**Background**

A supplier of automation drives sells servo motors to builders of packaging, handling and assembly machines. It needs an AC servo motor of shaft height 63 with a plain shaft, an absolute encoder and no brake. A motor that fails stops a production line, so a technician should be able to restore position feedback without taking the motor off the machine.

**Goals**

- 11 Nm at standstill, 7.3 Nm at 3,000 rpm and 35 Nm at peak, without a fan, in air up to 40 °C.
- 800 N of belt pull across the middle of the shaft end, with a bearing life of 20,000 hours at 3,000 rpm.
- Absolute position over at least 3,000 turns, kept when the power is off.
- Encoder exchanged from the rear, with the motor still bolted to the machine.
- Power cable outlet that the installer can turn through at least 240°.

**Constraints**

- Mounting to IEC 60072 FF130: spigot 110 j6, 3.5 mm high; four M8 screws on a 130 mm circle, driven from behind.
- Shaft end to DIN 748: 24 k6 × 50 mm, no key, M8 centre hole.
- Inverter: 272 V at rated speed, 8 A continuous, 28 A peak. Cables end in an M23 six-pin power plug and an M17 six-pin signal plug.
- The body stays within 63 mm of the axis on three sides. On the connector side it may reach 120 mm.
- No more than 240 mm behind the mounting face, and no more than 12.5 kg.
- IP65; insulation class 155; all exposed metal earthed.
- 20,000 motors a year.
- The maker builds electric motors in series. Each of its press tools frees one piece a stroke, and leads and connectors are fitted by hand.

---

**What the motor must carry**

The belt pulls 25 mm in front of the mounting face. With bearing centres 19.5 and 150 mm behind it, the front bearing carries 800 × 175 / 130.5 = 1,073 N and the rear one 273 N. Bending peaks under the front bearing, at 800 × 44.5 / 1,534 mm³ = 23 MPa. Peak torque puts 14 MPa into the 23.6 mm relief at the root of the shaft end. Even a notch factor of 4 at the circlip groove gives 4 × 22 = 88 MPa, and C45 endures about 250 MPa, so bearings, magnetics and heat set the design.

**Torque from a short machine**

1. *Twelve tooth coils and eight surface-magnet poles.* A distributed winding would stand about 30 mm out of the iron at each end. Tooth coils need 10 mm, and the motor ends 213 mm behind the face. The other winding would add up to 40 mm, where the limit leaves 27 mm.

2. *128 turns of 0.56 mm wire per coil, four coils in parallel per phase.* With an assumed 0.95 T in the gap, the offset of the rotor's rows included, a pole carries 2 × 0.95 × 34.65 × 96 / 4 = 1.58 mWb. The torque constant is 3 × 4 × 128 × 0.866 × 0.00158 / √2 = 1.49 Nm/A, or 11.9 Nm at 8 A, cold. Warm magnets lose about 7%, which leaves 11.1 Nm. Seven full layers of 18 turns would give 10.9 Nm, about 1% too little. The other two turns lie at the slot's bottom, where 7 mm stay free between the coils, so the winding needle keeps its lane of 2.8 mm near the mouth.

3. *Rotor in four rows, each turned 3.75°.* Twelve slots and eight poles cog every 15°, and four equal steps spread one period. NdFeB magnets 3 mm thick are glued to the sheets under a 0.3 mm glass band. Even at 7,200 rpm, more than twice the rated speed, the band carries 0.358 kg × 0.0325 m × 754² / 2π = 1,050 N on 28.8 mm², or 37 MPa.

**Four mounting screws in the way**

4. *A cross-shaped body.* The M8 screws stand 46 mm from both centre planes, inside a 126 mm square, so a square body would bury them. Arms 80 mm wide open the corners: a 6 mm key has 5.1 mm from its centre to the body. Scoops of radius 8.5 mm take a 16 mm washer.

5. *No frame round the iron.* In the notches the outline is 59.9 mm from the axis, and the slots end at 51.8 mm. A 4 mm aluminium wall would leave 4.1 mm of yoke, and half a pole's flux would drive it to 2.1 T. Bare sheets keep 7.9 mm and 1.1 T. The iron is therefore the outside of the motor, under 0.2 mm of epoxy and paint.

6. *Round end sheets.* Six at each end, 111.9 mm across, centre the castings on the stack.

**Opening the motor without loosening the stator**

7. *Two castings at the front.* With one casting, the tie screws would have to come out to release the rotor. Here four M6 × 120 screws clamp front housing, stack and rear shield, and eight M5 screws hold the flange. The rotor leaves with the flange while the stack stays clamped. At 35 Nm the tie screws' circle sees 560 N; four screws at about 8 kN, with friction of 0.1, hold 3,200 N.

**Belt pull and a warm shaft**

8. *Front bearing 6205 with a reinforced ball set, C 17.6 kN.* Life is (17,600 / 1,073)³ = 4,410 million turns, or 24,500 hours. An ordinary 6205 of about 14.8 kN gives 14,600 hours. A 6305 would last, but its 62 mm ring pushes the clamp plate's screws outward, and the plate would no longer enter the 73.6 mm bore of the potted winding.

9. *Front fixed, rear free.* A collar and a circlip hold the front inner ring; the flange and a steel plate hold the outer. The 6204 behind slides in a 47.02 mm seat against a 120 N wave washer, so the shaft can lengthen as it warms.

10. *Hardened sleeve under the lip seal.* The journal is only 1 mm larger than the shaft end. A 30 mm sleeve gives the seal a hard track and the pulley a 3 mm shoulder.

**An encoder that comes off from behind**

11. *A bought encoder with its own bearings, behind a cross-slide coupling.* A rigid joint would load both sets of bearings with any offset between the shafts. The coupling slides sideways and has 1 mm of end play. It fits only in positions whole pole pairs apart, so the stored rotor angle stays valid when the same encoder goes back on.

**Earth, leads and water**

12. *A spring pin through the stack.* Varnish insulates every sheet. A 6 × 110 mm slotted pin touches the cut edges of all the cross-shaped sheets and the rear shield, where the earth wire ends. A laser seam joins the end sheets, and bare tie screws carry the earth forward.

13. *Spare loops in the power leads.* The leads are threaded before the rear shield closes and crimped outside the connector. The bought M23 connector turns through 270°.

14. *A seal at every joint.* O-rings seal flange, cover and signal connector; silicone beads seal both stack joints; a grommet seals the power connector. Sealing washers sit under the tie and hub screws.

**Making it at 20,000 a year**

- Flange, front housing, rear shield and cover: die-cast A380 with drafted cores, machined only at seats, joints and holes.
- Sheets: M400-50A, 0.5 mm, stamped. The rotor sheet would fit the stator's slug, but a tool frees one piece a stroke, so it has its own strip.
- Slot liners and wedges: PPSU, cut from channel and sheet. End insulators: moulded PPS-GF40.
- Shaft: C45, turned, knurled and ground. Seal sleeve: 100Cr6, hardened and ground.
- Bearing plate: stamped S235. Coupling hubs: sintered steel. Coupling disc: moulded PPSU with milled slots.
- Bought: bearings, seals, magnets, encoder, connectors, temperature sensor and screws.

**Assembly and service**

1. Bond the stack, fit insulators and liners, wind, slide in the wedges, solder the star board, pot and seal. Press in the earthing pin.
2. Fit earth lug and wave washer in the rear shield, thread the leads, lay the sealant and tighten the tie screws.
3. Clamp the front bearing in the flange. Build the rotor and hang it in the flange.
4. Guide the rotor in, fasten the flange and press in the lip seal.
5. Fit the power connector, coupling disc, encoder, interface board and cover.

To change an encoder, take off the cover, board and three standoffs. The drive end stays shut. The rotor angle is then stored in the new encoder.

**Check against the brief**

- 11 Nm at standstill: not yet shown; the estimate is 11.1 Nm warm at 8 A; to be tested. The margin is under 1% and the 0.95 T is assumed, so the torque of a warm sample must settle the number of turns. At 0.56 Ω per phase the copper gives off 3 × 8² × 0.56 = 108 W cold, more when warm; the winding's temperature in 40 °C air must be worked out.
- 7.3 Nm at 3,000 rpm: about 5.3 A before iron drag. Induced voltage is 270 V cold, which leaves 2 V of the inverter's 272 V, and the copper takes √3 × 4.9 A × 0.56 Ω = 4.8 V. A cold motor misses the speed unless the inverter weakens the field; the buyer must say whether it can. The inductive drop and the heat are to be tested, and so is the speed that a cold motor reaches at 7.3 Nm.
- 35 Nm peak: 25 A before saturation, against 28 A; saturation to be worked out, the peak to be tested.
- Bearing life: met for fatigue, 24,500 hours at the front, the more heavily loaded end; the life of the grease in a warm motor is to be tested.
- Absolute position: met in range, 4,096 turns; the order must name an encoder that counts them without power.
- Encoder exchange from the rear: met.
- Power outlet: met, 270°.
- Flange, shaft end and plugs: met in size (spigot 110 × 3.5 mm, circle 130 mm, shaft 24 × 50 mm, M8, M23, M17); the j6 and k6 fits must go on the drawings.
- Sides: 63 mm as drawn, the whole limit; the outline must shrink by the paint and the tolerance. Connector side: met, 105 mm.
- Length: met, 213 mm. Mass: met, about 11 kg.
- IP65, class 155 and earth continuity: to be tested, including the ageing of the PPSU. Flange, cover and connectors are earthed through their joint faces, which must stay bare.
- Volume: the processes suit it; cost not worked out.

Weak spots I accept: the signal connector doesn't turn. Star board and winding sensor are potted, so they are replaced only with the wound stator. One point stays open: the resin skin and its paint are all that keep rust off the sheet edges, and a corrosion test must show whether 0.2 mm is enough.

design.py (build123d, millimetres) builds the pieces and their assembly, and ends with product, the parts list, where each made piece names the folder of its shop programs. Its other words: bodies: what moves as one, the first standing still; joins: how the copies of a body hold; joints: a tree, each at 0 in the pose drawn; holds_by: the pair that keeps a setting, or hand, or load; stops: copies that meet at the end of a range; cables: drawn only; order: each copy with the way it comes from, and how far; show: about six seconds of the product at work; stands: false if it is held, hung or bolted down; mounted: what a wall, door or bench holds; in_place: wound, tied or threaded where it sits; carries: the load of its use; yearly: how many are made in a year; spec: the ratings, loads, sizes and flows of such a product; drives: what moves each axis; tools: tool points with their payload. Part 1 of 2:

FILE: design.py
"""Permanent-magnet servo motor, shaft height 63: 11 Nm, 3000 rpm, plain shaft, absolute encoder, no brake.

Pieces are drawn with the motor's axis along Z and the drive end toward +Z; the connectors stand toward -X.
Stations (Z_...) are measured from the flange face.
"""
from functools import cache
from math import cos, dist, radians, sin, sqrt, tan

from build123d import *


# Body: a cross of four arms
AXIS_HEIGHT = 63
ARM_HALF, ARM_EDGE_R, ARM_ROOT_R = 40, 5, 8
DRAFT, CORE_DRAFT, STOCK = 1, 2, 0.5
Z_HOUSING, Z_STACK, Z_SHIELD, Z_COVER, Z_END = -20, -42, -135, -178, -213
LEAD_IN, EDGE = 0.5, 0.3
CLEARANCE = {3: 3.4, 4: 4.5, 5: 5.5, 6: 6.6}
PITCH = {3: 0.5, 4: 0.7, 5: 0.8, 6: 1, 8: 1.25, 14: 1}

# Flange: IEC 60072 FF130
SPIGOT_D, SPIGOT_H = 110, 3.5
BOLT_CIRCLE, BOLT_HOLE, BOLT_SINK = 130, 9, 12
FLANGE_CORNERS, FLANGE_FLAT, FLANGE_CROWN, EAR_T = 155, 15, (41, 61.2), 10
NECK_HALF, NECK_ROOT_R, NECK_EDGE_R, NECK_STEP = 39, 9, 1.5, 0.2
SCOOP_R, Z_SCOOP = 8.5, -37.5  # round each mounting hole: room for an ISO 4762 M8 head on an ISO 7089 washer
RECESS_D, Z_RECESS = 105, -8.5
HUB_FACE_D, Z_HUB_FACE = 82, -3
SEAL_BOSS_D, SEAL_BOSS_FOOT_D, Z_SEAL_BOSS = 47, 51, -1.2
HUB_SCREW_R, HUB_SINK, Z_HUB_SCREW = 31, 10.5, -11
FLANGE_SCREW_AT, FLANGE_SINK, Z_FLANGE_SCREW = ((54, 32), (57, -22)), 9.5, -5
FIELD_W, FIELD_DEPTH, Z_FIELD = 38, 0.8, (-31, -EAR_T)
BORE_D, PILOT_L, PILOT_BORE = 108, 5.5, 102.6
PILOT_D = BORE_D - 0.04
PILOT_GROOVE_D, GROOVE_W, Z_PILOT_RING = 105.7, 2, -22.5
Z_WEB, FRONT_HUB_D, HUB_BOSS_D, RIB_T = -11.5, 58, 15.5, 3
NECK_RELIEF, EAR_RELIEF = (57, 35.5), (70.5, 37.5)  # radius and angle

# Front housing
TIE_AT, TIE_POCKET_R, TIE_LIP, Z_TIE_HEAD, TIE_L = (54, -32), 5.5, 55.5, -31, 120
TIE_SINK, TIE_RING = 10.5, (6.2, 9.9, 1)  # bare spot face and sealing ring under each head
ARM_POCKET_REACH, ARM_POCKET_AT, ARM_POCKET_W = 60, 5, 43
FLANGE_TAP = (12, 15)  # thread depth and hole depth
BEAD_INSET, BEAD_W, BEAD_H, BEAD_DRAFT = 1, 1.5, 0.6, 15  # groove for the sealant in both faces on the stack

# Stator: 12 teeth, each needle-wound with 7 layers of 18 turns of 0.56 wire, and 2 turns more at the slot's bottom
SHEET = 0.5
STACK_L = Z_STACK - Z_SHIELD
SKIN_T = 0.2  # the resin that fills and seals the edges of the sheets
END_D, END_L, END_SEAT_L, SEAM_NOTCH_R, SEAM_ANGLE = 112, 3, 3.2, 1.2, 30
EARTH_PIN_D, EARTH_PIN_L, EARTH_PIN_WALL, EARTH_PIN_GRIP, EARTH_PIN_SEAT = 6, 110, 0.75, 0.04, 13
EARTH_PIN_POCKET = 7  # cored in the front housing
EARTH_PIN_EDGE = 8  # from its centre to the arm's edges, and to those of its boss in each casting
SLOTS, STATOR_BORE, TOOTH_W, SLOT_MOUTH, SLOT_TOP, SLOT_BOTTOM, SLOT_R = 12, 70, 9, 3, 37.5, 51.8, 0.75
PEG_R, PEG_D, PEG_L = 52, 2.5, 2.2
LINER_T, LINER_OVERHANG, WEDGE_T, WEDGE_W, WEDGE_R = 0.5, 3, 0.5, 9.6, 1
INSULATOR_D, INSULATOR_BORE, INSULATOR_T, INSULATOR_H, INSULATOR_MOUTH, SLOT_DRAFT = 106.8, 73, 1.5, 10, 5, 0.6
CROWN_H, CROWN_R = 5, 2
BOARD_LUG_W, BOARD_LUG_ANGLES = 4, (0, 150, 210)
COIL_FROM, COIL_TO, COIL_BUILD, WIRE_D, COIL_LEAD = 39, 50.5, 4, 0.56, (49.5, 2.5)
LAST_TURNS_W, LAST_TURNS_H = 1.4, 0.5  # the 2 turns on top of the full layers; they end short of the temperature sensor
CORE_L = STACK_L + 2 * END_L
LINER_L, WINDOW_L = CORE_L + 2 * LINER_OVERHANG, CORE_L + 2 * CROWN_H
Z_CORE = (Z_STACK + Z_SHIELD) / 2
BOARD_T, STAR_D, STAR_BORE = 1.6, 106, 75
Z_STAR = Z_CORE - CORE_L / 2 - INSULATOR_H - BOARD_T
COIL_HOLE, PHASE_HOLE, PHASE_R, PHASE_ANGLES = 0.8, 2, 49, (75, 105, 135)
PHASE_TEETH = (90, 60, 30)  # U, V and W follow one another clockwise, seen from the drive end: IEC 60034-8
POTTING_D, POTTING_BORE, Z_POTTING = 107.6, 73.6, -151
SENSOR_D, SENSOR_L, SENSOR_TOOTH, SENSOR_LEAD_D = 3, 15, 300, 2
SENSOR_AT = (47.5, TOOTH_W / 2 + LINER_T + COIL_BUILD + SENSOR_D / 2)

# Rear shield
SHIELD_L, SHIELD_DROP, SHIELD_EDGE_R = Z_SHIELD - Z_COVER, 6, 1.5
PAD_W, PAD_L = 64, 37
Z_POWER, POWER_OFFSET, POWER_SEAT = -152.5, 7.5, 62.2
WALL, ROOM_D, REAR_HUB_D, Z_REAR_HUB, CHAMBER_D, SHIELD_HOLE, SHIELD_RIB_H = 4, 110, 56, -142, 44, 34, 11
TIE_TAP, COVER_TAP, STANDOFF_TAP, EARTH_TAP = (18, 21.5), (9, 11.5), (6.5, 8.5), (9, 11.5)
EARTH_AT, Z_EARTH, BOSS_D, LEAD_HOLE = (-40, -14), -162, 9, 18
EARTH_LUG_T, EARTH_WASHER = 0.8, (4.3, 9, 0.5)
PASSAGE_R, PASSAGE_ANGLE, PASSAGE_D, PASSAGE_L = 30.3, 300, 7, 12  # the sensor's plug goes through it
COVER_SEAT_D, COVER_RING_D, RING_CORD, FACE_GROOVE_DEPTH = 100, 71.5, 1.5, 1.15

# Shaft and bearings; the shaft end is DIN 748 24 k6 x 50 with a DIN 332 M8 centre hole
SHAFT_D, SHAFT_L, SHAFT_CHAMFER = 24, 50, 1
Z_JOURNAL, ROOT_W, ROOT_R, ROOT_DEPTH = -1, 2.5, 0.8, 0.2  # relief groove at the root of the shaft end
CENTRE_SINK, CENTRE_TAP = 12.5, (19, 25)
FRONT_BEARING, Z_FRONT_BEARING = (25, 52, 15), -27
REAR_BEARING, Z_REAR_BEARING = (20, 47, 14), -157
BALL_D = 7.9
REAR_SEAT_D = REAR_BEARING[1] + 0.02  # the outer ring slides as the shaft warms
COLLAR_D, CORE_SEAT_D, KNURL_GRIP, REAR_SHOULDER_D = 33, 30, 0.1, 27
CLIP_GROOVE_D, CLIP_GROOVE_W, CLIP_T = 23.9, 1.3, 1.2  # DIN 471
Z_CLIP = Z_FRONT_BEARING + FRONT_BEARING[2]
SEAL, Z_SEAL = (30, 42, 7), -9
SLEEVE_L, SLEEVE_GRIP = -Z_CLIP - CLIP_T, 0.03  # its hard face lies in the plane of the flange, and is the shaft's shoulder
SEAL_SHOULDER_D, BEARING_RELIEF_D = 38, 46
PLATE_D, PLATE_T, HUB_SCREW_L, SEALING_RING = 72, 5, 22, (5.2, 8.9, 1)
RING_PROUD, PLATE_NIP = 2, 0.25  # the plate centres and bears on the outer ring, and stays this far off the hub
Z_HUB_END = Z_FRONT_BEARING + RING_PROUD
PLATE_RECESS_D, PLATE_RECESS = FRONT_BEARING[1] + 0.1, RING_PROUD - PLATE_NIP
WAVE_D, WAVE_BORE, WAVE_T, WAVE_H = 46.4, 36, 0.5, 2

# Rotor: 8 poles in 4 offset rows
POLES, ROWS, ROW_L, ROW_SKEW = 8, 4, 24, 3.75
ROTOR_D, MAGNET_T, MAGNET_ARC, BAND_T = 62, 3, 37, 0.3
ROTOR_HOLE_R, ROTOR_HOLE, NIB_W, NIB_H = 21.5, 8, 4.2, 0.8
BALANCE_D, BALANCE_T = 66, 3
ROTOR_L = ROWS * ROW_L
Z_ROTOR = Z_CORE - ROTOR_L / 2
Z_COLLAR = Z_ROTOR + ROTOR_L + BALANCE_T

# Cross-slide coupling and encoder
STUB_D, STUB_FLAT, FLAT_L, Z_STUB = 8, 3.5, 5, Z_REAR_BEARING - LEAD_IN
COUPLING_D, HUB_W, HUB_L = 24, 13, 5.5
LUG_W, LUG_H, LUG_FROM, LUG_TIP, LUG_RAMP, LUG_GRIP = 6, 9, 7, 1, 30, 0.06
DISC_T, DISC_PLAY, DISC_ROOT, DISC_ROOT_R, DISC_LEAD = 4, 0.5, 5.8, 1, 0.6
DISC_HOLE, DISC_HOLE_R = 3.5, 9
MARK_D, MARK_R = 3, (22, 32)  # on the encoder plate and on the rear shield: the encoder's lugs and their slots point at them
Z_DISC = Z_STUB - HUB_L - DISC_PLAY - DISC_T
ENCODER_D, ENCODER_L, ENCODER_PILOT, ENCODER_SCREW_R = 40, 22, 20, 15.5
MOUNT_D, MOUNT_T = 58, 3
STANDOFF_R, STANDOFF_L, STANDOFF_ANGLES = 25.5, 25, (90, 215, 325)  # uneven, so that the module fits one way only
INTERFACE_D, INTERFACE_FLAT = 60, 26.5
Z_INTERFACE = Z_COVER - STANDOFF_L
SOCKET_R, SOCKET_H, PLUG_H = 25, 4.2, 7.3
LOOP_R, LOOP_BEND, Z_LOOP = 30.7, 7.5, -190.5
SOCKETS = {"Signal": (6, 125), "Encoder": (8, 45), "Sensor": (2, 270)}  # ways, angle

# Encoder cover
COVER_FOOT_D, COVER_RIM_D, COVER_RIM_L, COVER_CROWN_D = 80, 74, 32.5, 62
COVER_L = Z_COVER - Z_END
CHANNEL_AT, CHANNEL_R, FLUTE_AT, FLUTE_W, FLUTE_DEPTH = 25, 3, 5.5, 6, 1.8
COVER_SCREW_AT, COVER_EAR_D, COVER_EAR_T, COVER_BORE, COVER_WALL = 29.5, 10, 5, 67, 2.5
Z_SIGNAL, SIGNAL_SEAT, SIGNAL_PAD_W, SIGNAL_THREAD = -191.5, 39, 22, 14
STUD_FLAT, STUD_PLAY, STUD_L, STUD_FLOOR, NUT_D, NUT_T = 6, 0.1, 10.5, 7, 19, 3.5
NUT_SEAT, NUT_SEAT_W, NUT_SEAT_L, NUT_SEAT_R = 32.5, 19, 24, 4

# Connectors: M23 x 1 for power, M17 x 1 for the encoder
BASE_W, BASE_R, BASE_T, BASE_H, BASE_PITCH, BASE_NOOK_R = 29, 2.8, 6, 11, 24, 3.6
BASE_TAP, BASE_RIB_AT, BASE_RIB_W = (4.8, 5.6), 55, 5.2
BARREL_D, BARREL_H, BARREL_L, BARREL_TOP, NECK_D = 26.6, 28.3, 23.5, 41.6, 26
MOUTH_D, MOUTH_L, INSERT_D, INSERT_FROM, PIN_R, SWIVEL = 23, 17, 20, 12, 5.5, 135
CAP_D, CAP_L, CAP_RIM_D, CAP_RIM_T, CAP_RIBS, CAP_WALL = 26.6, 20.5, 29.5, 4.5, 30, 2
CAP_BEAD, UNDERCUT_D, UNDERCUT_L = 0.4, 22, 3.5
HOOD_W, HOOD_FROM, HOOD_TO, HOOD_BACK = 22.5, 10, 26, 12.5
LEAD_D, LEAD_GRIP, LEAD_WAYS = 2.2, 0.2, ((-3.5, 6), (-6.5, 2.2), (-6.5, -2.2), (-3.5, -6))
SPARE_R, Z_SPARE, SPARE_PITCH = (33, PHASE_R), -156.7, 2.4  # the loops of spare lead in the rear shield
GROMMET_D, GROMMET_T, GROMMET_SEAT_D, GROMMET_FITTED = 26.5, 2, 27, 1.6

# Labels, left blank
FILM_T, LABEL_R = 0.1, 1.5
RATING_LABEL, Z_RATING = (27.5, 39), -73.3
NOTICE_D, NOTICE_AT = 20, (-23, -2)
WARNING_SIDE, WARNING_AT = 25, (-154, -21.5)

UP = (Align.CENTER, Align.CENTER, Align.MIN)
DOWN = (Align.CENTER, Align.CENTER, Align.MAX)
OVER = Rot(180, 0, 0)


def polar(r, angle):
    return r * cos(radians(angle)), r * sin(radians(angle))


def turned(point, angle):
    c, s = polar(1, angle)
    return point[0] * c - point[1] * s, point[0] * s + point[1] * c


def lean(height, angle=DRAFT):
    return height * tan(radians(angle))


QUARTERS = (0, 90, 180, 270)
BOLTS = [polar(BOLT_CIRCLE / 2, a + 45) for a in QUARTERS]
TIES = [turned(TIE_AT, a) for a in QUARTERS]
EARTH_PIN_AT = (AXIS_HEIGHT - EARTH_PIN_EDGE, ARM_HALF - EARTH_PIN_EDGE)
EARTH_BOSS_FLANK = EARTH_PIN_AT[1] - EARTH_PIN_EDGE
STACKING_HOLES = [turned(EARTH_PIN_AT, a) for a in QUARTERS]  # a sheet that is turned over does not go onto the stacking pins
FLANGE_SCREWS = [turned(p, a) for a in QUARTERS for p in FLANGE_SCREW_AT[::-1]]
HUB_SCREWS = [polar(HUB_SCREW_R, a) for a in QUARTERS]
PEGS = [polar(PEG_R, a) for a in QUARTERS]
COVER_SCREWS = [turned((COVER_SCREW_AT, COVER_SCREW_AT), a) for a in QUARTERS]
BASE_SCREWS = [turned((BASE_PITCH / 2, BASE_PITCH / 2), a) for a in QUARTERS]
STANDOFFS = [polar(STANDOFF_R, a) for a in STANDOFF_ANGLES]
ENCODER_SCREWS = [polar(ENCODER_SCREW_R, 30 + 120 * k) for k in range(3)]
TEETH = [360 / SLOTS * k for k in range(SLOTS)]
HALF_PITCH = 180 / SLOTS
PASSAGE = polar(PASSAGE_R, PASSAGE_ANGLE)
SENSOR = turned(SENSOR_AT, SENSOR_TOOTH)
PHASE_PADS = [polar(PHASE_R, a) for a in PHASE_ANGLES]
POLE_PITCH = 360 / POLES
SKEWS = [(row - (ROWS - 1) / 2) * ROW_SKEW for row in range(ROWS)]
# Each pack goes onto the press's two pins by another pair of holes, which sets its skew and its angle to the shaft's flat
ROTOR_HOLES = [polar(ROTOR_HOLE_R, POLE_PITCH * k - SKEWS[k % ROWS]) for k in range(POLES)]


# ---------------------------------------------------------------- shared sketches and features

def cross(reach=AXIS_HEIGHT, half=ARM_HALF, inset=0):
    """The body's section."""
    with BuildSketch() as section:
        for angle in (0, 90):
            RectangleRounded(2 * (reach - inset), 2 * (half - inset), ARM_EDGE_R - inset, rotation=angle)
        fillet(section.vertices().sort_by_distance((0, 0, 0))[:4], ARM_ROOT_R + inset)
    return section.sketch


def half_section(*points):
    """A section to revolve, from (radius, z) corners; a third number rounds that corner."""
    with BuildSketch(Plane.XZ) as section:
        with BuildLine():
            Polyline(*[p[:2] for p in points], close=True)
        make_face()
        for r, z, radius in (p for p in points if len(p) == 3):
            fillet(section.vertices().sort_by_distance((r, z, 0))[0], radius)
    return section.sketch


def tapped_hole(d, depths):
    """A blind tapped hole from z = 0 down: the thread, the core hole and the drill's point."""
    thread, hole = depths
    core = (d - PITCH[d]) / 2
    with BuildPart() as tool:
        revolve(half_section((0, 0), (d / 2, 0), (d / 2, -thread), (core, -thread), (core, -hole), (0, -hole - lean(core, 20))), Axis.Z)
    return tool.part


def core_pin(d, depth, draft=CORE_DRAFT):
    """The tapered lead of a hole that is drilled afterwards, from z = 0 down."""
    with BuildPart() as pin:
        Cone(d / 2 - lean(depth, draft), d / 2, depth, align=DOWN)
    return pin.part


def sealant_groove(stock=0):
    """Round a face on the stack, outside the tie screws, from z = 0 up."""
    flare = lean(stock, BEAD_DRAFT)
    with BuildPart() as groove:
        extrude(Plane.XY.offset(-stock) * cross(inset=BEAD_INSET - flare), BEAD_H + stock, taper=BEAD_DRAFT)
        loft([Plane.XY.offset(z) * cross(inset=BEAD_INSET + BEAD_W - lean(z, BEAD_DRAFT)) for z in (-stock, BEAD_H)], mode=Mode.SUBTRACT)
    return groove.part


def drill_tip(d):
    """A drill's point, from z = 0 down."""
    with BuildPart() as tip:
        Cone(0, d / 2, lean(d / 2, 20), align=DOWN)
    return tip.part


# ---------------------------------------------------------------- castings

@cache
def flange_casting():
    top, back, hub_end = SPIGOT_H + STOCK, Z_HOUSING - STOCK, Z_HUB_END - STOCK
    pilot_end = back - PILOT_L
    with BuildPart() as casting:
        # Crowned plate, with a fine step down to the neck
        with BuildSketch(Plane.XY.offset(STOCK)) as plate:
            with BuildLine() as rim:
                flat = Line((0, AXIS_HEIGHT), (FLANGE_FLAT, AXIS_HEIGHT))
                crown = TangentArc(flat @ 1, FLANGE_CROWN, tangent=flat % 1)
                corner = TangentArc(crown @ 1, polar(FLANGE_CORNERS / 2, 45), tangent=crown % 1)
                mirror([flat, crown, corner], Plane((0, 0, 0), z_dir=(1, -1, 0)))
                mirror(rim.edges(), Plane.YZ)
                mirror(rim.edges(), Plane.XZ)
            make_face()
        extrude(amount=-EAR_T - STOCK, taper=DRAFT)
        with BuildSketch(Plane.XY.offset(-EAR_T)):
            add(plate.sketch_local)
            offset(amount=-lean(EAR_T + STOCK) - NECK_STEP)
        extrude(amount=back + EAR_T, taper=DRAFT)
        # Corners cut back behind the ears
        with BuildSketch(Plane.XY.offset(back)):
            with GridLocations(2 * NECK_HALF + 50, 2 * NECK_HALF + 50, 2, 2):
                RectangleRounded(50, 50, NECK_ROOT_R)
        extrude(amount=-EAR_T - back, taper=DRAFT, mode=Mode.SUBTRACT)
        fillet(casting.edges().filter_by_position(Axis.Z, back + 1, -EAR_T - 1).sort_by_distance((0, 0, back))[-8:], NECK_EDGE_R)
        # Scoops for the heads of the mounting screws
        with BuildSketch(Plane.XY.offset(back)):
            with Locations(BOLTS):
                Circle(SCOOP_R + lean(-EAR_T - back))
        extrude(amount=-EAR_T - back, taper=DRAFT, mode=Mode.SUBTRACT)
        # Fields in both flanks
        with BuildSketch(Plane.XY.offset(back)):
            with GridLocations(0, 2 * (AXIS_HEIGHT - FIELD_DEPTH) + 10, 1, 2):
                RectangleRounded(FIELD_W, 10, 1)
        extrude(amount=Z_FIELD[1] - back, taper=DRAFT, mode=Mode.SUBTRACT)
        # Spigot in front, pilot behind
        with BuildSketch(Plane.XY.offset(STOCK)):
            Circle(SPIGOT_D / 2 + STOCK + 0.1)
        extrude(amount=SPIGOT_H, taper=CORE_DRAFT)
        with BuildSketch(Plane.XY.offset(back)):
            Circle(BORE_D / 2 + STOCK + 0.1)
        extrude(amount=-PILOT_L, taper=CORE_DRAFT)
        # The back follows the face, round the bearing hub
        revolve(half_section((FRONT_HUB_D / 2, hub_end), (FRONT_HUB_D / 2 + 0.7, Z_HUB_FACE - RIB_T, 1),
                             (HUB_FACE_D / 2 - RIB_T, Z_HUB_FACE - RIB_T, 1), (HUB_FACE_D / 2 - RIB_T + 0.6, Z_WEB, 1), (PILOT_BORE / 2 - 0.5, Z_WEB, 1),
                             (PILOT_BORE / 2, pilot_end), (0, pilot_end), (0, hub_end)), Axis.Z, mode=Mode.SUBTRACT)
        with BuildSketch(Plane.XY.offset(Z_HUB_FACE - RIB_T)):
            with Locations(HUB_SCREWS):
                Circle(HUB_BOSS_D / 2)
        extrude(amount=hub_end - Z_HUB_FACE + RIB_T, taper=3 * CORE_DRAFT)
        with BuildSketch(Plane.XY.offset(Z_HUB_FACE - RIB_T)):
            with PolarLocations(HUB_FACE_D / 2 - WALL, 4):
                Rectangle(2 * RIB_T, HUB_SINK + 1)
        extrude(amount=Z_WEB - Z_HUB_FACE + RIB_T, taper=CORE_DRAFT)
        with BuildSketch(Plane.XY.offset(Z_HUB_FACE - RIB_T)):
            with PolarLocations((FRONT_HUB_D + PILOT_BORE) / 4, 8):
                Rectangle((PILOT_BORE - FRONT_HUB_D) / 2 + 2, RIB_T)
        extrude(amount=Z_HOUSING - Z_HUB_FACE + RIB_T, taper=CORE_DRAFT)
        # Face recess round the raised hub and the seal boss
        revolve(half_section((0, top), (RECESS_D / 2, top), (RECESS_D / 2 - 0.6, Z_RECESS, 1), (HUB_FACE_D / 2 + 0.6, Z_RECESS, 1),
                             (HUB_FACE_D / 2, Z_HUB_FACE, 1), (SEAL_BOSS_FOOT_D / 2, Z_HUB_FACE, 1), (SEAL_BOSS_D / 2 + 0.5, Z_SEAL_BOSS, 1),
                             (0, Z_SEAL_BOSS)), Axis.Z, mode=Mode.SUBTRACT)
        # Cored seats for seal and bearing
        seal_r, seat_r, hole_r = SEAL[1] / 2 - STOCK, FRONT_BEARING[1] / 2 - STOCK, SEAL_SHOULDER_D / 2 - STOCK
        revolve(half_section((0, 0), (seal_r + 0.15, 0), (seal_r - 0.15, Z_SEAL + STOCK, 0.6), (hole_r, Z_SEAL + STOCK), (hole_r + 0.15, Z_CLIP - STOCK),
                             (seat_r - 0.25, Z_CLIP - STOCK, 0.6), (seat_r + 0.2, hub_end), (0, hub_end)), Axis.Z, mode=Mode.SUBTRACT)
        # Pockets that thin the neck from behind
        with BuildSketch(Plane.XY.offset(back)) as pockets:
            with PolarLocations(0, 4):
                with Locations((ARM_POCKET_REACH, ARM_POCKET_AT)):
                    Rectangle(15, ARM_POCKET_W, align=(Align.MAX, Align.CENTER))
            Circle(BORE_D / 2 + 1.2, mode=Mode.SUBTRACT)
            fillet(pockets.vertices(), 1.5)
            with Locations(TIES):
                Circle(4.3)
            with Locations([polar(NECK_RELIEF[0], a + side * NECK_RELIEF[1]) for a in QUARTERS for side in (1, -1)]):
                Circle(2)
        extrude(amount=-RIB_T - back, taper=1.5 * DRAFT, mode=Mode.SUBTRACT)
        # Reliefs behind the ears
        with Locations([Pos(*polar(EAR_RELIEF[0], a + side * EAR_RELIEF[1]), -EAR_T) * OVER for a in QUARTERS for side in (1, -1)]):
            add(core_pin(3.6, EAR_T - RIB_T), mode=Mode.SUBTRACT)
        # Cored holes
        with Locations([(*p, STOCK) for p in BOLTS]):
            add(core_pin(BOLT_HOLE - STOCK, EAR_T - 1, DRAFT), mode=Mode.SUBTRACT)
            add(core_pin(BOLT_SINK, 2.5, 45), mode=Mode.SUBTRACT)
        with Locations([(*p, STOCK) for p in FLANGE_SCREWS]):
            add(core_pin(FLANGE_SINK - STOCK, -Z_FLANGE_SCREW), mode=Mode.SUBTRACT)
            add(core_pin(CLEARANCE[5] - EDGE, -Z_HOUSING - STOCK, DRAFT), mode=Mode.SUBTRACT)
        with Locations([(*p, Z_HUB_FACE) for p in HUB_SCREWS]):
            add(core_pin(HUB_SINK - STOCK, Z_HUB_FACE - Z_HUB_SCREW - STOCK), mode=Mode.SUBTRACT)
            add(core_pin(CLEARANCE[5] - STOCK, Z_HUB_FACE - hub_end - 2), mode=Mode.SUBTRACT)
    return casting.part


def flange_bore():
    """(radius, z) corners of the seal seat and the bearing seat, from the front."""
    seal_r, seat_r = SEAL[1] / 2, FRONT_BEARING[1] / 2
    return [(seal_r + LEAD_IN, Z_SEAL_BOSS), (seal_r, Z_SEAL_BOSS - LEAD_IN), (seal_r, Z_SEAL), (SEAL_SHOULDER_D / 2, Z_SEAL),
            (SEAL_SHOULDER_D / 2, Z_CLIP), (seat_r, Z_CLIP), (seat_r, Z_HUB_END + LEAD_IN), (seat_r + LEAD_IN, Z_HUB_END)]


def make_flange():
    far, pilot_r, pilot_end = FLANGE_CORNERS / 2 + 1, PILOT_D / 2, Z_HOUSING - PILOT_L
    with BuildPart() as flange:
        add(flange_casting())
        # Face and spigot
        revolve(half_section((far, 0), (SPIGOT_D / 2, 0), (SPIGOT_D / 2, SPIGOT_H - LEAD_IN), (SPIGOT_D / 2 - LEAD_IN, SPIGOT_H),
                             (HUB_FACE_D / 2, SPIGOT_H), (HUB_FACE_D / 2, SPIGOT_H + 1), (far, SPIGOT_H + 1)), Axis.Z, mode=Mode.SUBTRACT)
        # Joint face and pilot with its O-ring groove
        revolve(half_section((far, Z_HOUSING), (pilot_r, Z_HOUSING), (pilot_r, Z_PILOT_RING + GROOVE_W / 2),
                             (PILOT_GROOVE_D / 2, Z_PILOT_RING + GROOVE_W / 2), (PILOT_GROOVE_D / 2, Z_PILOT_RING - GROOVE_W / 2),
                             (pilot_r, Z_PILOT_RING - GROOVE_W / 2), (pilot_r, pilot_end + LEAD_IN), (pilot_r - LEAD_IN, pilot_end),
                             (HUB_FACE_D / 2, pilot_end), (HUB_FACE_D / 2, Z_HUB_END), (0, Z_HUB_END), (0, pilot_end - 1),
                             (far, pilot_end - 1)), Axis.Z, mode=Mode.SUBTRACT)
        revolve(half_section((0, Z_SEAL_BOSS), *flange_bore(), (0, Z_HUB_END)), Axis.Z, mode=Mode.SUBTRACT)
        with Locations(BOLTS):
            CounterSinkHole(BOLT_HOLE / 2, BOLT_SINK / 2, EAR_T + 1, 90)
        with Locations(FLANGE_SCREWS):
            CounterBoreHole(CLEARANCE[5] / 2, FLANGE_SINK / 2, -Z_FLANGE_SCREW)
        with Locations(HUB_SCREWS):
            CounterBoreHole(CLEARANCE[5] / 2, HUB_SINK / 2, -Z_HUB_SCREW)
    return flange.part


@cache
def front_housing_casting():
    """z = 0 is the face on the stack."""
    top = Z_HOUSING - Z_STACK + STOCK
    front = Plane.XY.offset(top)
    with BuildPart() as casting:
        extrude(Plane.XY.offset(-STOCK) * cross(), top + STOCK, taper=DRAFT)
        # Scoops for the heads of the mounting screws
        with BuildSketch(front):
            with Locations(BOLTS):
                Circle(SCOOP_R + lean(Z_HOUSING - Z_SCOOP))
        extrude(amount=Z_SCOOP - Z_STACK - top, taper=DRAFT, mode=Mode.SUBTRACT)
        # Open pockets for the heads of the tie screws
        r = TIE_POCKET_R + lean(Z_HOUSING - Z_TIE_HEAD)
        with BuildSketch(mode=Mode.PRIVATE) as pocket:
            SlotCenterPoint((TIE_AT[0] + r, TIE_AT[1]), TIE_AT, 2 * r)
            with Locations((TIE_LIP, TIE_AT[1])):
                Rectangle(2 * r, 2 * r, align=(Align.MIN, Align.MAX))
        with BuildSketch(front):
            with PolarLocations(0, 4):
                add(pocket.sketch)
        extrude(amount=Z_TIE_HEAD - Z_STACK - top, taper=DRAFT, mode=Mode.SUBTRACT)
        # Fields in both flanks
        with BuildSketch(front):
            with GridLocations(0, 2 * (AXIS_HEIGHT - FIELD_DEPTH) + 10, 1, 2):
                RectangleRounded(FIELD_W, 10, 1)
        extrude(amount=Z_FIELD[0] - Z_STACK - top, taper=DRAFT, mode=Mode.SUBTRACT)
        # Cored bore
        bore_r, seat_r = BORE_D / 2 - STOCK, END_D / 2 - STOCK
        revolve(half_section((0, -STOCK), (seat_r + 0.1, -STOCK), (seat_r - 0.1, END_L - STOCK, 0.6), (bore_r + 0.2, END_L - STOCK),
                             (bore_r - 0.3, top), (0, top)), Axis.Z, mode=Mode.SUBTRACT)
        # Pockets in the arms; one is narrower, and leaves a boss round the earthing pin
        with BuildSketch(Plane.XY.offset(-STOCK)):
            with Locations([Rot(0, 0, a) for a in QUARTERS[1:]]):
                with Locations((ARM_POCKET_REACH - 1, ARM_POCKET_AT)):
                    RectangleRounded(25, ARM_POCKET_W, 2.5, align=(Align.MAX, Align.CENTER))
                with Locations((FLANGE_SCREW_AT[0][0] - 4.5, ARM_HALF - 4.5)):
                    RectangleRounded(15, 20, 4, align=Align.MAX)
            with Locations((ARM_POCKET_REACH - 1, EARTH_BOSS_FLANK)):
                RectangleRounded(25, EARTH_BOSS_FLANK - ARM_POCKET_AT + ARM_POCKET_W / 2, 2.5, align=Align.MAX)
        extrude(amount=top - PILOT_L, taper=CORE_DRAFT, mode=Mode.SUBTRACT)
        add(sealant_groove(STOCK), mode=Mode.SUBTRACT)
        # Cored holes; of those behind the flange screws only one takes the earthing pin's end, so the housing fits one way
        with Locations([(*p, top) for p in FLANGE_SCREWS]):
            add(core_pin(5 - PITCH[5] - EDGE, FLANGE_TAP[0] + 1), mode=Mode.SUBTRACT)
        with Locations([Pos(*p, -STOCK) * OVER for p in TIES]):
            add(core_pin(CLEARANCE[6] - STOCK, Z_TIE_HEAD - Z_STACK - 1), mode=Mode.SUBTRACT)
        reliefs = [p for p in FLANGE_SCREWS if dist(p, EARTH_PIN_AT) > EARTH_PIN_D]
        for places, d in ((reliefs, 5), ([EARTH_PIN_AT], EARTH_PIN_POCKET)):
            with Locations([Pos(*p, -STOCK) * OVER for p in places]):
                add(core_pin(d, top - FLANGE_TAP[1] - 2), mode=Mode.SUBTRACT)
    return casting.part


def housing_bore():
    """(radius, z) corners of the seat on the stack and the bore for the flange's pilot."""
    length, seat_r = Z_HOUSING - Z_STACK, END_D / 2
    return [(seat_r + LEAD_IN, 0), (seat_r, LEAD_IN), (seat_r, END_SEAT_L), (BORE_D / 2, END_SEAT_L), (BORE_D / 2, length - 1),
            (BORE_D / 2 + LEAD_IN, length)]


def make_front_housing():
    length = Z_HOUSING - Z_STACK
    with BuildPart() as housing:
        add(front_housing_casting())
        Cylinder(FLANGE_CORNERS / 2, length, align=UP, mode=Mode.INTERSECT)
        revolve(half_section((0, 0), *housing_bore(), (0, length)), Axis.Z, mode=Mode.SUBTRACT)
        with Locations([(*p, Z_TIE_HEAD - Z_STACK) for p in TIES]):
            CounterBoreHole(CLEARANCE[6] / 2, TIE_SINK / 2, TIE_RING[2])
        with Locations([(x, y, length) for x, y in FLANGE_SCREWS]):
            add(tapped_hole(5, FLANGE_TAP), mode=Mode.SUBTRACT)
    return housing.part


def shield_reach(depth):
    """How far the rear shield's arms reach from the axis: they curve in toward the back."""
    return AXIS_HEIGHT - 0.1 - lean(depth) - (SHIELD_DROP - lean(SHIELD_L)) * (depth / SHIELD_L) ** 2


@cache
def rear_shield_casting():
    """z = 0 is the face on the stack."""
    back, floor, hub_top = -SHIELD_L, WALL - SHIELD_L, Z_REAR_HUB - Z_SHIELD
    seat_floor = Z_REAR_BEARING - WAVE_H - Z_SHIELD
    with BuildPart() as casting:
        loft([Plane.XY.offset(-d) * cross(shield_reach(d), ARM_HALF - lean(d)) for d in (-STOCK, SHIELD_L / 2, SHIELD_L)])
        fillet(casting.edges().group_by(Axis.Z)[0], SHIELD_EDGE_R)
        # Flat pad under the power connector
        with BuildSketch(Plane.XY.offset(STOCK)):
            with Locations((-AXIS_HEIGHT, 0)):
                RectangleRounded(12, PAD_W + 1, 1.5, align=(Align.MIN, Align.CENTER))
        extrude(amount=-PAD_L - STOCK, taper=DRAFT)
        # Stock on the cover's seat
        with BuildSketch(Plane.XY.offset(back)):
            Circle(COVER_SEAT_D / 2)
        extrude(amount=-STOCK, taper=30)
        # Room for the winding's end and the leads, cored on into the arms
        with BuildSketch(Plane.XY.offset(STOCK)):
            Circle(ROOM_D / 2 + STOCK)
        extrude(amount=floor - STOCK, taper=1.5 * DRAFT, mode=Mode.SUBTRACT)
        for angle in QUARTERS:
            mouth = AXIS_HEIGHT - WALL - (1 if angle == 180 else 0)  # thicker under the connector
            boss = TIE_AT[1] + 5.5
            flank = EARTH_BOSS_FLANK if angle == 0 else ARM_HALF - WALL  # one arm has a second boss, for the earthing pin
            for z, reach in ((STOCK, mouth), (floor, shield_reach(-floor) - 2.5)):
                draft = lean(STOCK - z, CORE_DRAFT)
                with BuildSketch(Plane.XY.offset(z).rotated((0, 0, angle))):
                    with Locations((reach, flank - draft)):
                        RectangleRounded(25, flank - boss - 2 * draft, RIB_T, align=Align.MAX)
            loft(mode=Mode.SUBTRACT)
        add(OVER * sealant_groove(STOCK), mode=Mode.SUBTRACT)
        # Two ribs keep the holes of the connector's screws blind
        for side in (1, -1):
            for z, depth in ((STOCK, 5), (floor, 2.5)):
                draft = lean(STOCK - z)
                with BuildSketch(Plane.XY.offset(z)):
                    with Locations((draft - BASE_RIB_AT, POWER_OFFSET + side * BASE_PITCH / 2)):
                        RectangleRounded(depth, BASE_RIB_W + 2 * draft, 0.8, align=(Align.MAX, Align.CENTER))
            loft()
        # Bearing hub, ribs, bosses for the cover's screws and the earth screw
        revolve(half_section((0, floor - 1), (REAR_HUB_D / 2 + WALL, floor - 1), (REAR_HUB_D / 2 + WALL, floor),
                             (REAR_HUB_D / 2 + 0.8, floor, 1.5), (REAR_HUB_D / 2, hub_top, 1), (0, hub_top)), Axis.Z)
        with BuildSketch(Plane.XY.offset(floor)):
            with PolarLocations((REAR_HUB_D + ROOM_D) / 4, 4, 45):
                Rectangle((ROOM_D - REAR_HUB_D) / 2 + 2, RIB_T + 1)
        extrude(amount=SHIELD_RIB_H, taper=CORE_DRAFT)
        with BuildSketch(Plane.XY.offset(floor)):
            with Locations(COVER_SCREWS):
                Circle(BOSS_D / 2)
        extrude(amount=COVER_TAP[1], taper=CORE_DRAFT)
        with BuildSketch(Plane.XY.offset(floor)):
            with Locations(EARTH_AT):
                Circle(BOSS_D / 2)
        extrude(amount=Z_EARTH - Z_SHIELD - floor, taper=CORE_DRAFT)
        # Cored bearing seat, coupling chamber and encoder seat
        seat_r, mount_r = REAR_BEARING[1] / 2 - STOCK, MOUNT_D / 2 - STOCK
        revolve(half_section((0, hub_top), (seat_r + 0.2, hub_top), (seat_r - 0.3, seat_floor + STOCK, 0.6), (SHIELD_HOLE / 2, seat_floor + STOCK),
                             (SHIELD_HOLE / 2 + 0.2, seat_floor - RIB_T), (CHAMBER_D / 2 - 0.5, seat_floor - RIB_T, 1),
                             (CHAMBER_D / 2, back + MOUNT_T - STOCK), (mount_r - 0.1, back + MOUNT_T - STOCK, 0.6), (mount_r + 0.1, back - STOCK),
                             (0, back - STOCK)), Axis.Z, mode=Mode.SUBTRACT)
        # The bosses of the tie screws and the earthing pin are cored from both ends
        with Locations([(*p, STOCK) for p in (*TIES, EARTH_PIN_AT)]):
            add(core_pin(6 - PITCH[6] - EDGE, TIE_TAP[0] + 1), mode=Mode.SUBTRACT)
        behind = [*(turned((TIE_AT[0] - WALL, TIE_AT[1]), a) for a in QUARTERS), (TIE_AT[0] - WALL, EARTH_PIN_AT[1])]
        with Locations([Pos(*p, back) * OVER for p in behind]):
            add(core_pin(7, SHIELD_L - TIE_TAP[1] - RIB_T), mode=Mode.SUBTRACT)
        with Locations([Pos(*p, back - STOCK) * OVER for p in COVER_SCREWS]):
            add(core_pin(4 - PITCH[4] - EDGE, COVER_TAP[0]), mode=Mode.SUBTRACT)
    return casting.part


POWER_PLANE = Plane((-POWER_SEAT, POWER_OFFSET, Z_POWER - Z_SHIELD), x_dir=(0, 0, 1), z_dir=(-1, 0, 0))


def make_rear_shield():
    back, hub_top, seat_floor = -SHIELD_L, Z_REAR_HUB - Z_SHIELD, Z_REAR_BEARING - WAVE_H - Z_SHIELD
    seat_r = REAR_SEAT_D / 2
    with BuildPart() as shield:
        add(rear_shield_casting())
        # Joint face, seat on the stack, bearing seat
        revolve(half_section((0, 1), (FLANGE_CORNERS / 2, 1), (FLANGE_CORNERS / 2, 0), (END_D / 2 + LEAD_IN, 0), (END_D / 2, -LEAD_IN),
                             (END_D / 2, -END_SEAT_L), (seat_r + LEAD_IN, -END_SEAT_L), (seat_r + LEAD_IN, hub_top), (seat_r, hub_top - LEAD_IN),
                             (seat_r, seat_floor), (0, seat_floor)), Axis.Z, mode=Mode.SUBTRACT)
        # Cover's seat with its O-ring groove, encoder seat
        inner, outer, rim = (COVER_RING_D - GROOVE_W) / 2, (COVER_RING_D + GROOVE_W) / 2, COVER_SEAT_D / 2 + 1
        revolve(half_section((0, back - 1), (rim, back - 1), (rim, back), (outer, back), (outer, back + FACE_GROOVE_DEPTH),
                             (inner, back + FACE_GROOVE_DEPTH), (inner, back), (MOUNT_D / 2 + EDGE, back), (MOUNT_D / 2, back + EDGE),
                             (MOUNT_D / 2, back + MOUNT_T), (0, back + MOUNT_T)), Axis.Z, mode=Mode.SUBTRACT)
        with Locations(TIES):
            add(tapped_hole(6, TIE_TAP), mode=Mode.SUBTRACT)
        with Locations((*EARTH_AT, Z_EARTH - Z_SHIELD)):
            add(tapped_hole(4, EARTH_TAP), mode=Mode.SUBTRACT)
        with Locations([Pos(*p, back) * OVER for p in COVER_SCREWS]):
            add(tapped_hole(4, COVER_TAP), mode=Mode.SUBTRACT)
        with Locations([Pos(*p, back + MOUNT_T) * OVER for p in STANDOFFS]):
            add(tapped_hole(3, STANDOFF_TAP), mode=Mode.SUBTRACT)
        with Locations((*PASSAGE, back)):
            Hole(PASSAGE_D / 2, PASSAGE_L)
        with Locations(EARTH_PIN_AT):
            CounterSinkHole(EARTH_PIN_D / 2, EARTH_PIN_D / 2 + EDGE, EARTH_PIN_SEAT + 1, 90)
            with Locations((0, 0, -EARTH_PIN_SEAT - 1)):
                add(drill_tip(EARTH_PIN_D), mode=Mode.SUBTRACT)
        with Locations(Pos(0, -MARK_R[1], back) * OVER):
            add(drill_tip(MARK_D), mode=Mode.SUBTRACT)
        # Seat of the power connector
        with BuildSketch(POWER_PLANE):
            RectangleRounded(BASE_W + 1, BASE_W + 1, BASE_R + 0.5)
        extrude(amount=2, mode=Mode.SUBTRACT)
        with Locations(POWER_PLANE):
            Cylinder(GROMMET_SEAT_D / 2, GROMMET_FITTED, align=DOWN, mode=Mode.SUBTRACT)
            Cylinder(LEAD_HOLE / 2, 2 * WALL, align=DOWN, mode=Mode.SUBTRACT)
            with Locations(BASE_SCREWS):
                add(tapped_hole(3, BASE_TAP), mode=Mode.SUBTRACT)
    return shield.part


SIGNAL_PLANE = Plane((-SIGNAL_SEAT, 0, Z_SIGNAL - Z_COVER), x_dir=(0, 0, 1), z_dir=(-1, 0, 0))


@cache
def encoder_cover_casting():
    """z = 0 is the face on the rear shield."""
    foot_r, rim_r, bore_r = COVER_FOOT_D / 2, COVER_RIM_D / 2, COVER_BORE / 2
    with BuildPart() as casting:
        revolve(half_section((0, STOCK), (foot_r, STOCK), (rim_r, -COVER_RIM_L, 0.8), (COVER_CROWN_D / 2, -COVER_L, 3), (0, -COVER_L)), Axis.Z)
        # Channels down to the screw ears
        with BuildSketch(Plane.XY.offset(-COVER_L)):
            with GridLocations(2 * CHANNEL_AT + 20, 2 * CHANNEL_AT + 20, 2, 2):
                RectangleRounded(20, 20, CHANNEL_R)
        extrude(amount=COVER_L - COVER_EAR_T, taper=DRAFT, mode=Mode.SUBTRACT)
        with BuildSketch(Plane.XY.offset(STOCK)):
            with Locations(COVER_SCREWS):
                Circle(COVER_EAR_D / 2)
        extrude(amount=-COVER_EAR_T - STOCK, taper=CORE_DRAFT)
        # A pair of flutes in each flank
        for side in (1, -1):
            for x in (FLUTE_AT, -FLUTE_AT):
                for z, r, width in ((-COVER_L, rim_r, FLUTE_W), (-COVER_EAR_T, foot_r - STOCK, FLUTE_W - 1)):
                    with BuildSketch(Plane.XY.offset(z)):
                        with Locations((x, side * (r - FLUTE_DEPTH + 2))):
                            RectangleRounded(width, 5, 0.8)
                loft(mode=Mode.SUBTRACT)
        # Pad under the signal connector
        with BuildSketch(Plane.XY.offset(STOCK)):
            with Locations((-SIGNAL_SEAT - STOCK - 0.3, 0)):
                RectangleRounded(10, SIGNAL_PAD_W, 1.5, align=(Align.MIN, Align.CENTER))
        extrude(amount=Z_SIGNAL - Z_COVER - SIGNAL_PAD_W / 2, taper=DRAFT)
        # Inside, with a flat behind the connector's pad
        with BuildPart(mode=Mode.SUBTRACT):
            revolve(half_section((0, STOCK), (bore_r, STOCK), (bore_r - 1, COVER_WALL - COVER_RIM_L, 1.5),
                                 (COVER_CROWN_D / 2 - 3, COVER_WALL - COVER_L, 1.5), (0, COVER_WALL - COVER_L)), Axis.Z)
            split(bisect_by=Plane((0.15 - NUT_SEAT, 0, 0), z_dir=(1, 0, lean(1))))
    return casting.part


def stud_section(play=0):
    """The signal connector's M14 x 1 stud, with its flat toward +Y."""
    with BuildSketch() as section:
        Circle(SIGNAL_THREAD / 2 + play)
        split(bisect_by=Plane.XZ.offset(-STUD_FLAT - play))
    return section.sketch


def make_encoder_cover():
    with BuildPart() as cover:
        add(encoder_cover_casting())
        split(bisect_by=Plane.XY, keep=Keep.BOTTOM)
        split(bisect_by=SIGNAL_PLANE, keep=Keep.BOTTOM)
        with Locations(COVER_SCREWS):
            Hole(CLEARANCE[4] / 2, COVER_EAR_T + 1)
        # The hole's flat aims the connector; its nut bears on a milled seat
        extrude(SIGNAL_PLANE * stud_section(STUD_PLAY), -STUD_L, mode=Mode.SUBTRACT)
        with BuildSketch():
            with Locations((NUT_SEAT_R - NUT_SEAT, 0)):
                SlotCenterToCenter(NUT_SEAT_W, 2 * NUT_SEAT_R, rotation=90)
        extrude(amount=-NUT_SEAT_L, mode=Mode.SUBTRACT)
    return cover.part


# ---------------------------------------------------------------- stator

COIL_PLACES = [Pos(0, 0, Z_CORE) * Rot(0, 0, a) for a in TEETH]
LINER_PLACES = [place * Rot(0, 0, HALF_PITCH) for place in COIL_PLACES]
WEDGE_PLACES = [place * Location(Plane.YZ.offset(SLOT_TOP + LINER_T)) for place in LINER_PLACES]
INSULATOR_PLACES = [Pos(0, 0, Z_CORE - CORE_L / 2) * OVER, Pos(0, 0, Z_CORE + CORE_L / 2)]
SENSOR_PLACE = Pos(*SENSOR, Z_CORE - CORE_L / 2) * Rot(0, 0, SENSOR_TOOTH)


def slot_half(x, inset=0):
    """Half the width of a slot that lies along +X."""
    return (x * sin(radians(HALF_PITCH)) - TOOTH_W / 2 - inset) / cos(radians(HALF_PITCH))


def slot_section(inset=0, top=SLOT_TOP):
    bottom = SLOT_BOTTOM - inset
    with BuildSketch() as slot:
        Polygon((top, -slot_half(top, inset)), (bottom, -slot_half(bottom, inset)), (bottom, slot_half(bottom, inset)),
                (top, slot_half(top, inset)), align=None)
        fillet(slot.vertices().group_by(Axis.X)[-1], SLOT_R - inset)
    return slot.sketch


def stator_opening(bore=STATOR_BORE):
    """The bore with its slots and their mouths."""
    with BuildSketch() as opening:
        Circle(bore / 2)
        with PolarLocations(0, SLOTS, HALF_PITCH):
            add(slot_section())
            Rectangle(SLOT_TOP + 1, SLOT_MOUTH, align=(Align.MIN, Align.CENTER))
    return opening.sketch


def make_stator_lamination():
    with BuildPart() as sheet:
        with BuildSketch():
            add(cross(inset=SKIN_T))
            add(stator_opening(), mode=Mode.SUBTRACT)
            with Locations(TIES):
                Circle(CLEARANCE[6] / 2, mode=Mode.SUBTRACT)
            with Locations(STACKING_HOLES):
                Circle(EARTH_PIN_D / 2, mode=Mode.SUBTRACT)
        extrude(amount=SHEET)
    return sheet.part


def make_end_lamination():
    """Six at each end of the stack centre the castings."""
    with BuildPart() as sheet:
        with BuildSketch():
            Circle(END_D / 2 - 0.05)
            add(stator_opening(), mode=Mode.SUBTRACT)
            with Locations(PEGS):
                Circle(PEG_D / 2, mode=Mode.SUBTRACT)
            # The seam that earths them lies in a notch, under the centring rim
            with Locations(polar(END_D / 2, SEAM_ANGLE)):
                Circle(SEAM_NOTCH_R, mode=Mode.SUBTRACT)
        extrude(amount=SHEET)
    return sheet.part


def make_stack_resin():
    """The motor has no frame: the resin on the stack keeps water out and carries the paint."""
    with BuildPart() as resin:
        with BuildSketch():
            add(cross())
            add(cross(inset=SKIN_T), mode=Mode.SUBTRACT)
        extrude(amount=STACK_L)
    return resin.part


def make_joint_sealant():
    """A bead that is laid wet in the groove and cures on casting and stack."""
    return sealant_groove()


def make_earthing_pin():
    """ISO 13337. It springs against the bare cut edge of every sheet, and against its hole in the rear shield."""
    r = (EARTH_PIN_D + EARTH_PIN_GRIP) / 2
    with BuildPart() as pin:
        revolve(half_section((r - EARTH_PIN_WALL, 0), (r - EDGE, 0), (r, 1), (r, EARTH_PIN_L - 1), (r - EDGE, EARTH_PIN_L),
                             (r - EARTH_PIN_WALL, EARTH_PIN_L)), Axis.Z, 345)
    return pin.part


@cache
def make_slot_liner():
    """Its edges are folded in under the tooth tips, and the wedge laps them."""
    with BuildPart() as liner:
        with BuildSketch():
            for inset, mode in ((0, Mode.ADD), (LINER_T, Mode.SUBTRACT)):
                with BuildSketch(mode=mode) as outline:
                    add(slot_section(inset, SLOT_TOP + inset))
                    fillet(outline.vertices().group_by(Axis.X)[0], SLOT_R - inset)
            with Locations((SLOT_TOP, 0)):
                Rectangle(4 * LINER_T, SLOT_MOUTH, mode=Mode.SUBTRACT)
        extrude(amount=LINER_L / 2, both=True)
    return liner.part


@cache
def make_slot_wedge():
    with BuildPart() as wedge:
        with BuildSketch():
            RectangleRounded(WEDGE_W, LINER_L, WEDGE_R)
        extrude(amount=WEDGE_T)
    return wedge.part

@cache
def make_end_insulator():
    outer, inner, slope = INSULATOR_D / 2, INSULATOR_BORE / 2, lean(INSULATOR_H)
    wall, coil_stop = outer - INSULATOR_T, COIL_FROM - EDGE
    with BuildPart() as insulator:
        # A trough for the coils' ends; its outer wall carries the star board, between three lugs that clock it
        revolve(half_section((inner, 0), (outer, 0), (outer - slope, INSULATOR_H), (wall + slope, INSULATOR_H), (wall, INSULATOR_T),
                             (coil_stop, INSULATOR_T), (coil_stop - slope, INSULATOR_H), (inner + slope, INSULATOR_H)), Axis.Z)
        with BuildSketch(Plane.XY.offset(INSULATOR_H)):
            with Locations([Rot(0, 0, a) * Pos((outer + wall) / 2, 0) for a in BOARD_LUG_ANGLES]):
                SlotOverall(BOARD_LUG_W, INSULATOR_T - EDGE, rotation=90)
        extrude(amount=BOARD_T, taper=CORE_DRAFT)
        # A rounded crown on each tooth lifts the wire over the liners' ends
        with BuildSketch(Plane.YZ.offset(SLOT_TOP), mode=Mode.PRIVATE) as crown:
            Rectangle(TOOTH_W + EDGE, CROWN_H, align=(Align.CENTER, Align.MIN))
            fillet(crown.vertices().group_by(Axis.Y)[-1], CROWN_R)
        for angle in TEETH:
            extrude(Rot(0, 0, angle) * crown.sketch, wall + LEAD_IN - SLOT_TOP)
        with BuildSketch():
            with PolarLocations((COIL_FROM + COIL_TO) / 2, SLOTS):
                RectangleRounded(COIL_TO - COIL_FROM - 1, TOOTH_W - 2 * INSULATOR_T, 1)
        extrude(amount=CROWN_H - INSULATOR_T, taper=3 * CORE_DRAFT, mode=Mode.SUBTRACT)
        # Slotted like the stack
        with BuildSketch():
            with PolarLocations(0, SLOTS, HALF_PITCH):
                add(slot_section())
        extrude(amount=INSULATOR_H, taper=-SLOT_DRAFT, mode=Mode.SUBTRACT)
        with BuildSketch(Plane.XY.offset(INSULATOR_H)):
            with PolarLocations(SLOT_TOP - 1, SLOTS, HALF_PITCH):
                Rectangle(5, INSULATOR_MOUTH)
        extrude(amount=-INSULATOR_H, taper=DRAFT, mode=Mode.SUBTRACT)
        # Pegs clock it in the end laminations. It is gated on a peg's tip, and the hole is 0.8 deeper, for the vestige
        with BuildSketch():
            with Locations(PEGS):
                Circle(PEG_D / 2 - 0.1)
        extrude(amount=-PEG_L, taper=CORE_DRAFT)
    return insulator.part


@cache
def make_coil():
    """On the tooth along +X; both ends of the wire reach through the star board. A lane of 2.8 stays free for the needle."""
    window, bend = TOOTH_W + 2 * LINER_T, CROWN_R
    with BuildPart() as coil:
        for start, build in ((COIL_FROM, COIL_BUILD), (COIL_TO - LAST_TURNS_W, COIL_BUILD + LAST_TURNS_H)):
            with BuildSketch(Plane.YZ.offset(start)):
                RectangleRounded(window + 2 * build, WINDOW_L + 2 * build, bend + build)
                RectangleRounded(window, WINDOW_L, bend, mode=Mode.SUBTRACT)
            extrude(amount=COIL_TO - start)
        with BuildSketch(Plane.XY.offset(-WINDOW_L / 2 - LEAD_IN)):
            with Locations(COIL_LEAD, (COIL_LEAD[0], -COIL_LEAD[1])):
                Circle(WIRE_D / 2)
        extrude(amount=Z_STAR - Z_CORE + WINDOW_L / 2)
    return coil.part


@cache
def make_star_board():
    with BuildPart() as board:
        with BuildSketch():
            Circle(STAR_D / 2)
            Circle(STAR_BORE / 2, mode=Mode.SUBTRACT)
            with Locations([turned((COIL_LEAD[0], side * COIL_LEAD[1]), a) for a in TEETH for side in (1, -1)]):
                Circle(COIL_HOLE / 2, mode=Mode.SUBTRACT)
            with Locations(PHASE_PADS):
                Circle(PHASE_HOLE / 2, mode=Mode.SUBTRACT)
            # Notches for the insulator's lugs, and an open one for the sensor's lead
            with Locations([Rot(0, 0, a) * Pos(INSULATOR_D / 2, 0) for a in BOARD_LUG_ANGLES]):
                RectangleRounded(2 * INSULATOR_T, BOARD_LUG_W + 0.2, 0.6, mode=Mode.SUBTRACT)
            with Locations(Rot(0, 0, SENSOR_TOOTH)):
                SlotCenterPoint((STAR_D / 2, SENSOR_AT[1]), SENSOR_AT, SENSOR_LEAD_D + EDGE, mode=Mode.SUBTRACT)
        extrude(amount=BOARD_T)
    return board.part


def make_winding_resin():
    """Potted under vacuum round a mandrel: it fills the slots and encases the coils' ends, the sensor and the star board."""
    rear, front = Z_CORE - CORE_L / 2, Z_CORE + CORE_L / 2
    with BuildPart() as resin:
        for z, length in ((Z_POTTING, rear - Z_POTTING), (front, INSULATOR_H)):
            with BuildSketch(Plane.XY.offset(z)):
                Circle(POTTING_D / 2)
                Circle(POTTING_BORE / 2, mode=Mode.SUBTRACT)
            extrude(amount=length)
        with BuildSketch(Plane.XY.offset(rear)):
            with PolarLocations(0, SLOTS, HALF_PITCH):
                add(slot_section(LINER_T, SLOT_TOP + LINER_T + WEDGE_T))
        extrude(amount=CORE_L)
        # Less all that it encases
        for piece, places in ((make_end_insulator(), INSULATOR_PLACES), (make_slot_liner(), LINER_PLACES), (make_slot_wedge(), WEDGE_PLACES),
                              (make_coil(), COIL_PLACES), (make_temperature_sensor(), [SENSOR_PLACE]), (make_star_board(), [Pos(0, 0, Z_STAR)])):
            with Locations(places):
                add(piece, mode=Mode.SUBTRACT)
        with Locations([(*p, Z_POTTING) for p in PHASE_PADS]):
            Cylinder(LEAD_D / 2, Z_STAR + BOARD_T - Z_POTTING, align=UP, mode=Mode.SUBTRACT)
        with Locations((*SENSOR, Z_POTTING)):
            Cylinder(SENSOR_LEAD_D / 2, rear - Z_POTTING, align=UP, mode=Mode.SUBTRACT)
        add(resin.solids().sort_by(SortBy.VOLUME)[-1], mode=Mode.REPLACE)  # the hollows under the crowns stay empty
    return resin.part


def make_temperature_sensor():
    with BuildPart() as sensor:
        Box(SENSOR_D, SENSOR_D, SENSOR_L, align=UP)
        fillet(sensor.edges().filter_by(Axis.Z), 0.6)
    return sensor.part


# ---------------------------------------------------------------- rotor

def shaft_steps():
    """(diameter, front station) of each step, from the drive end back; the last row is the rear end."""
    return [(SHAFT_D, SHAFT_L), (FRONT_BEARING[0] + 0.01, Z_JOURNAL), (COLLAR_D, Z_FRONT_BEARING), (CORE_SEAT_D + KNURL_GRIP, Z_COLLAR),
            (REAR_SHOULDER_D, Z_ROTOR - BALANCE_T - 1), (REAR_BEARING[0] + 0.01, Z_REAR_BEARING + REAR_BEARING[2]),
            (STUB_D - 0.02, Z_STUB), (0, Z_STUB - HUB_L)]


def shaft_outline():
    """(radius, z) corners from the drive end back, each step with its lead-in."""
    steps, corners = shaft_steps(), []
    for k, ((d, front), (_, back)) in enumerate(zip(steps, steps[1:])):
        lead = {0: SHAFT_CHAMFER, 1: EDGE}.get(k, LEAD_IN)
        corners += [(d / 2 - lead, front), (d / 2, front - lead)] if k <= 2 else [(d / 2, front)]
        corners += [(d / 2, back)] if k <= 2 else [(d / 2, back + LEAD_IN), (d / 2 - LEAD_IN, back)]
    return corners


def make_shaft():
    end = Z_STUB - HUB_L
    with BuildPart() as shaft:
        revolve(half_section((0, SHAFT_L), *shaft_outline(), (0, end)), Axis.Z)
        with BuildSketch(Plane.XY.offset(Z_CLIP)):
            Circle(COLLAR_D / 2)
            Circle(CLIP_GROOVE_D / 2, mode=Mode.SUBTRACT)
        extrude(amount=CLIP_GROOVE_W, mode=Mode.SUBTRACT)
        with BuildSketch(Plane.XZ):
            with Locations((SHAFT_D / 2 - ROOT_DEPTH + ROOT_R, Z_JOURNAL + ROOT_W / 2)):
                SlotOverall(ROOT_W, 2 * ROOT_R, rotation=90)
        revolve(axis=Axis.Z, mode=Mode.SUBTRACT)
        with Locations((0, 0, SHAFT_L)):
            add(tapped_hole(8, CENTRE_TAP), mode=Mode.SUBTRACT)
            CounterSinkHole(8 / 2, CENTRE_SINK / 2, 6, 60)
        # Flat for the coupling's set screw
        with Locations((STUB_FLAT, 0, end)):
            Box(STUB_D, STUB_D, FLAT_L, align=(Align.MIN, Align.CENTER, Align.MIN), mode=Mode.SUBTRACT)
    return shaft.part


def make_rotor_lamination():
    with BuildPart() as sheet:
        with BuildSketch():
            Circle(ROTOR_D / 2)
            # Each magnet lies between two nibs
            with PolarLocations(ROTOR_D / 2, POLES, POLE_PITCH / 2):
                RectangleRounded(2 * NIB_H, NIB_W, EDGE)
            Circle(CORE_SEAT_D / 2, mode=Mode.SUBTRACT)
            with Locations(ROTOR_HOLES):
                Circle(ROTOR_HOLE / 2, mode=Mode.SUBTRACT)
        extrude(amount=SHEET)
    return sheet.part


def make_balance_plate():
    with BuildPart() as plate:
        Cylinder(BALANCE_D / 2, BALANCE_T, align=UP)
        Hole(CORE_SEAT_D / 2)
    return plate.part


def make_magnet():
    r = ROTOR_D / 2
    with BuildPart() as magnet:
        revolve(half_section((r, 0.1), (r + MAGNET_T, 0.1), (r + MAGNET_T, ROW_L - 0.1), (r, ROW_L - 0.1)), Axis.Z, MAGNET_ARC)
    return magnet.part


def make_rotor_band():
    with BuildPart() as band:
        Cylinder(ROTOR_D / 2 + MAGNET_T + BAND_T, ROTOR_L, align=UP)
        Hole(ROTOR_D / 2 + MAGNET_T)
    return band.part


def make_seal_sleeve():
    with BuildPart() as sleeve:
        Cylinder(SEAL[0] / 2, SLEEVE_L, align=UP)
        Hole((FRONT_BEARING[0] - SLEEVE_GRIP) / 2)
        chamfer(sleeve.edges().filter_by(GeomType.CIRCLE), LEAD_IN)
    return sleeve.part


def plate_recess():
    """(radius, z) corners of the bearing plate's seat on the outer ring."""
    r = PLATE_RECESS_D / 2
    return [(r + EDGE, PLATE_T), (r, PLATE_T - EDGE), (r, PLATE_T - PLATE_RECESS)]


def make_bearing_plate():
    with BuildPart() as plate:
        Cylinder(PLATE_D / 2, PLATE_T, align=UP)
        Hole(BEARING_RELIEF_D / 2)
        revolve(half_section((0, PLATE_T), *plate_recess(), (0, PLATE_T - PLATE_RECESS)), Axis.Z, mode=Mode.SUBTRACT)
        with Locations(HUB_SCREWS):
            Hole(5 / 2)
    return plate.part
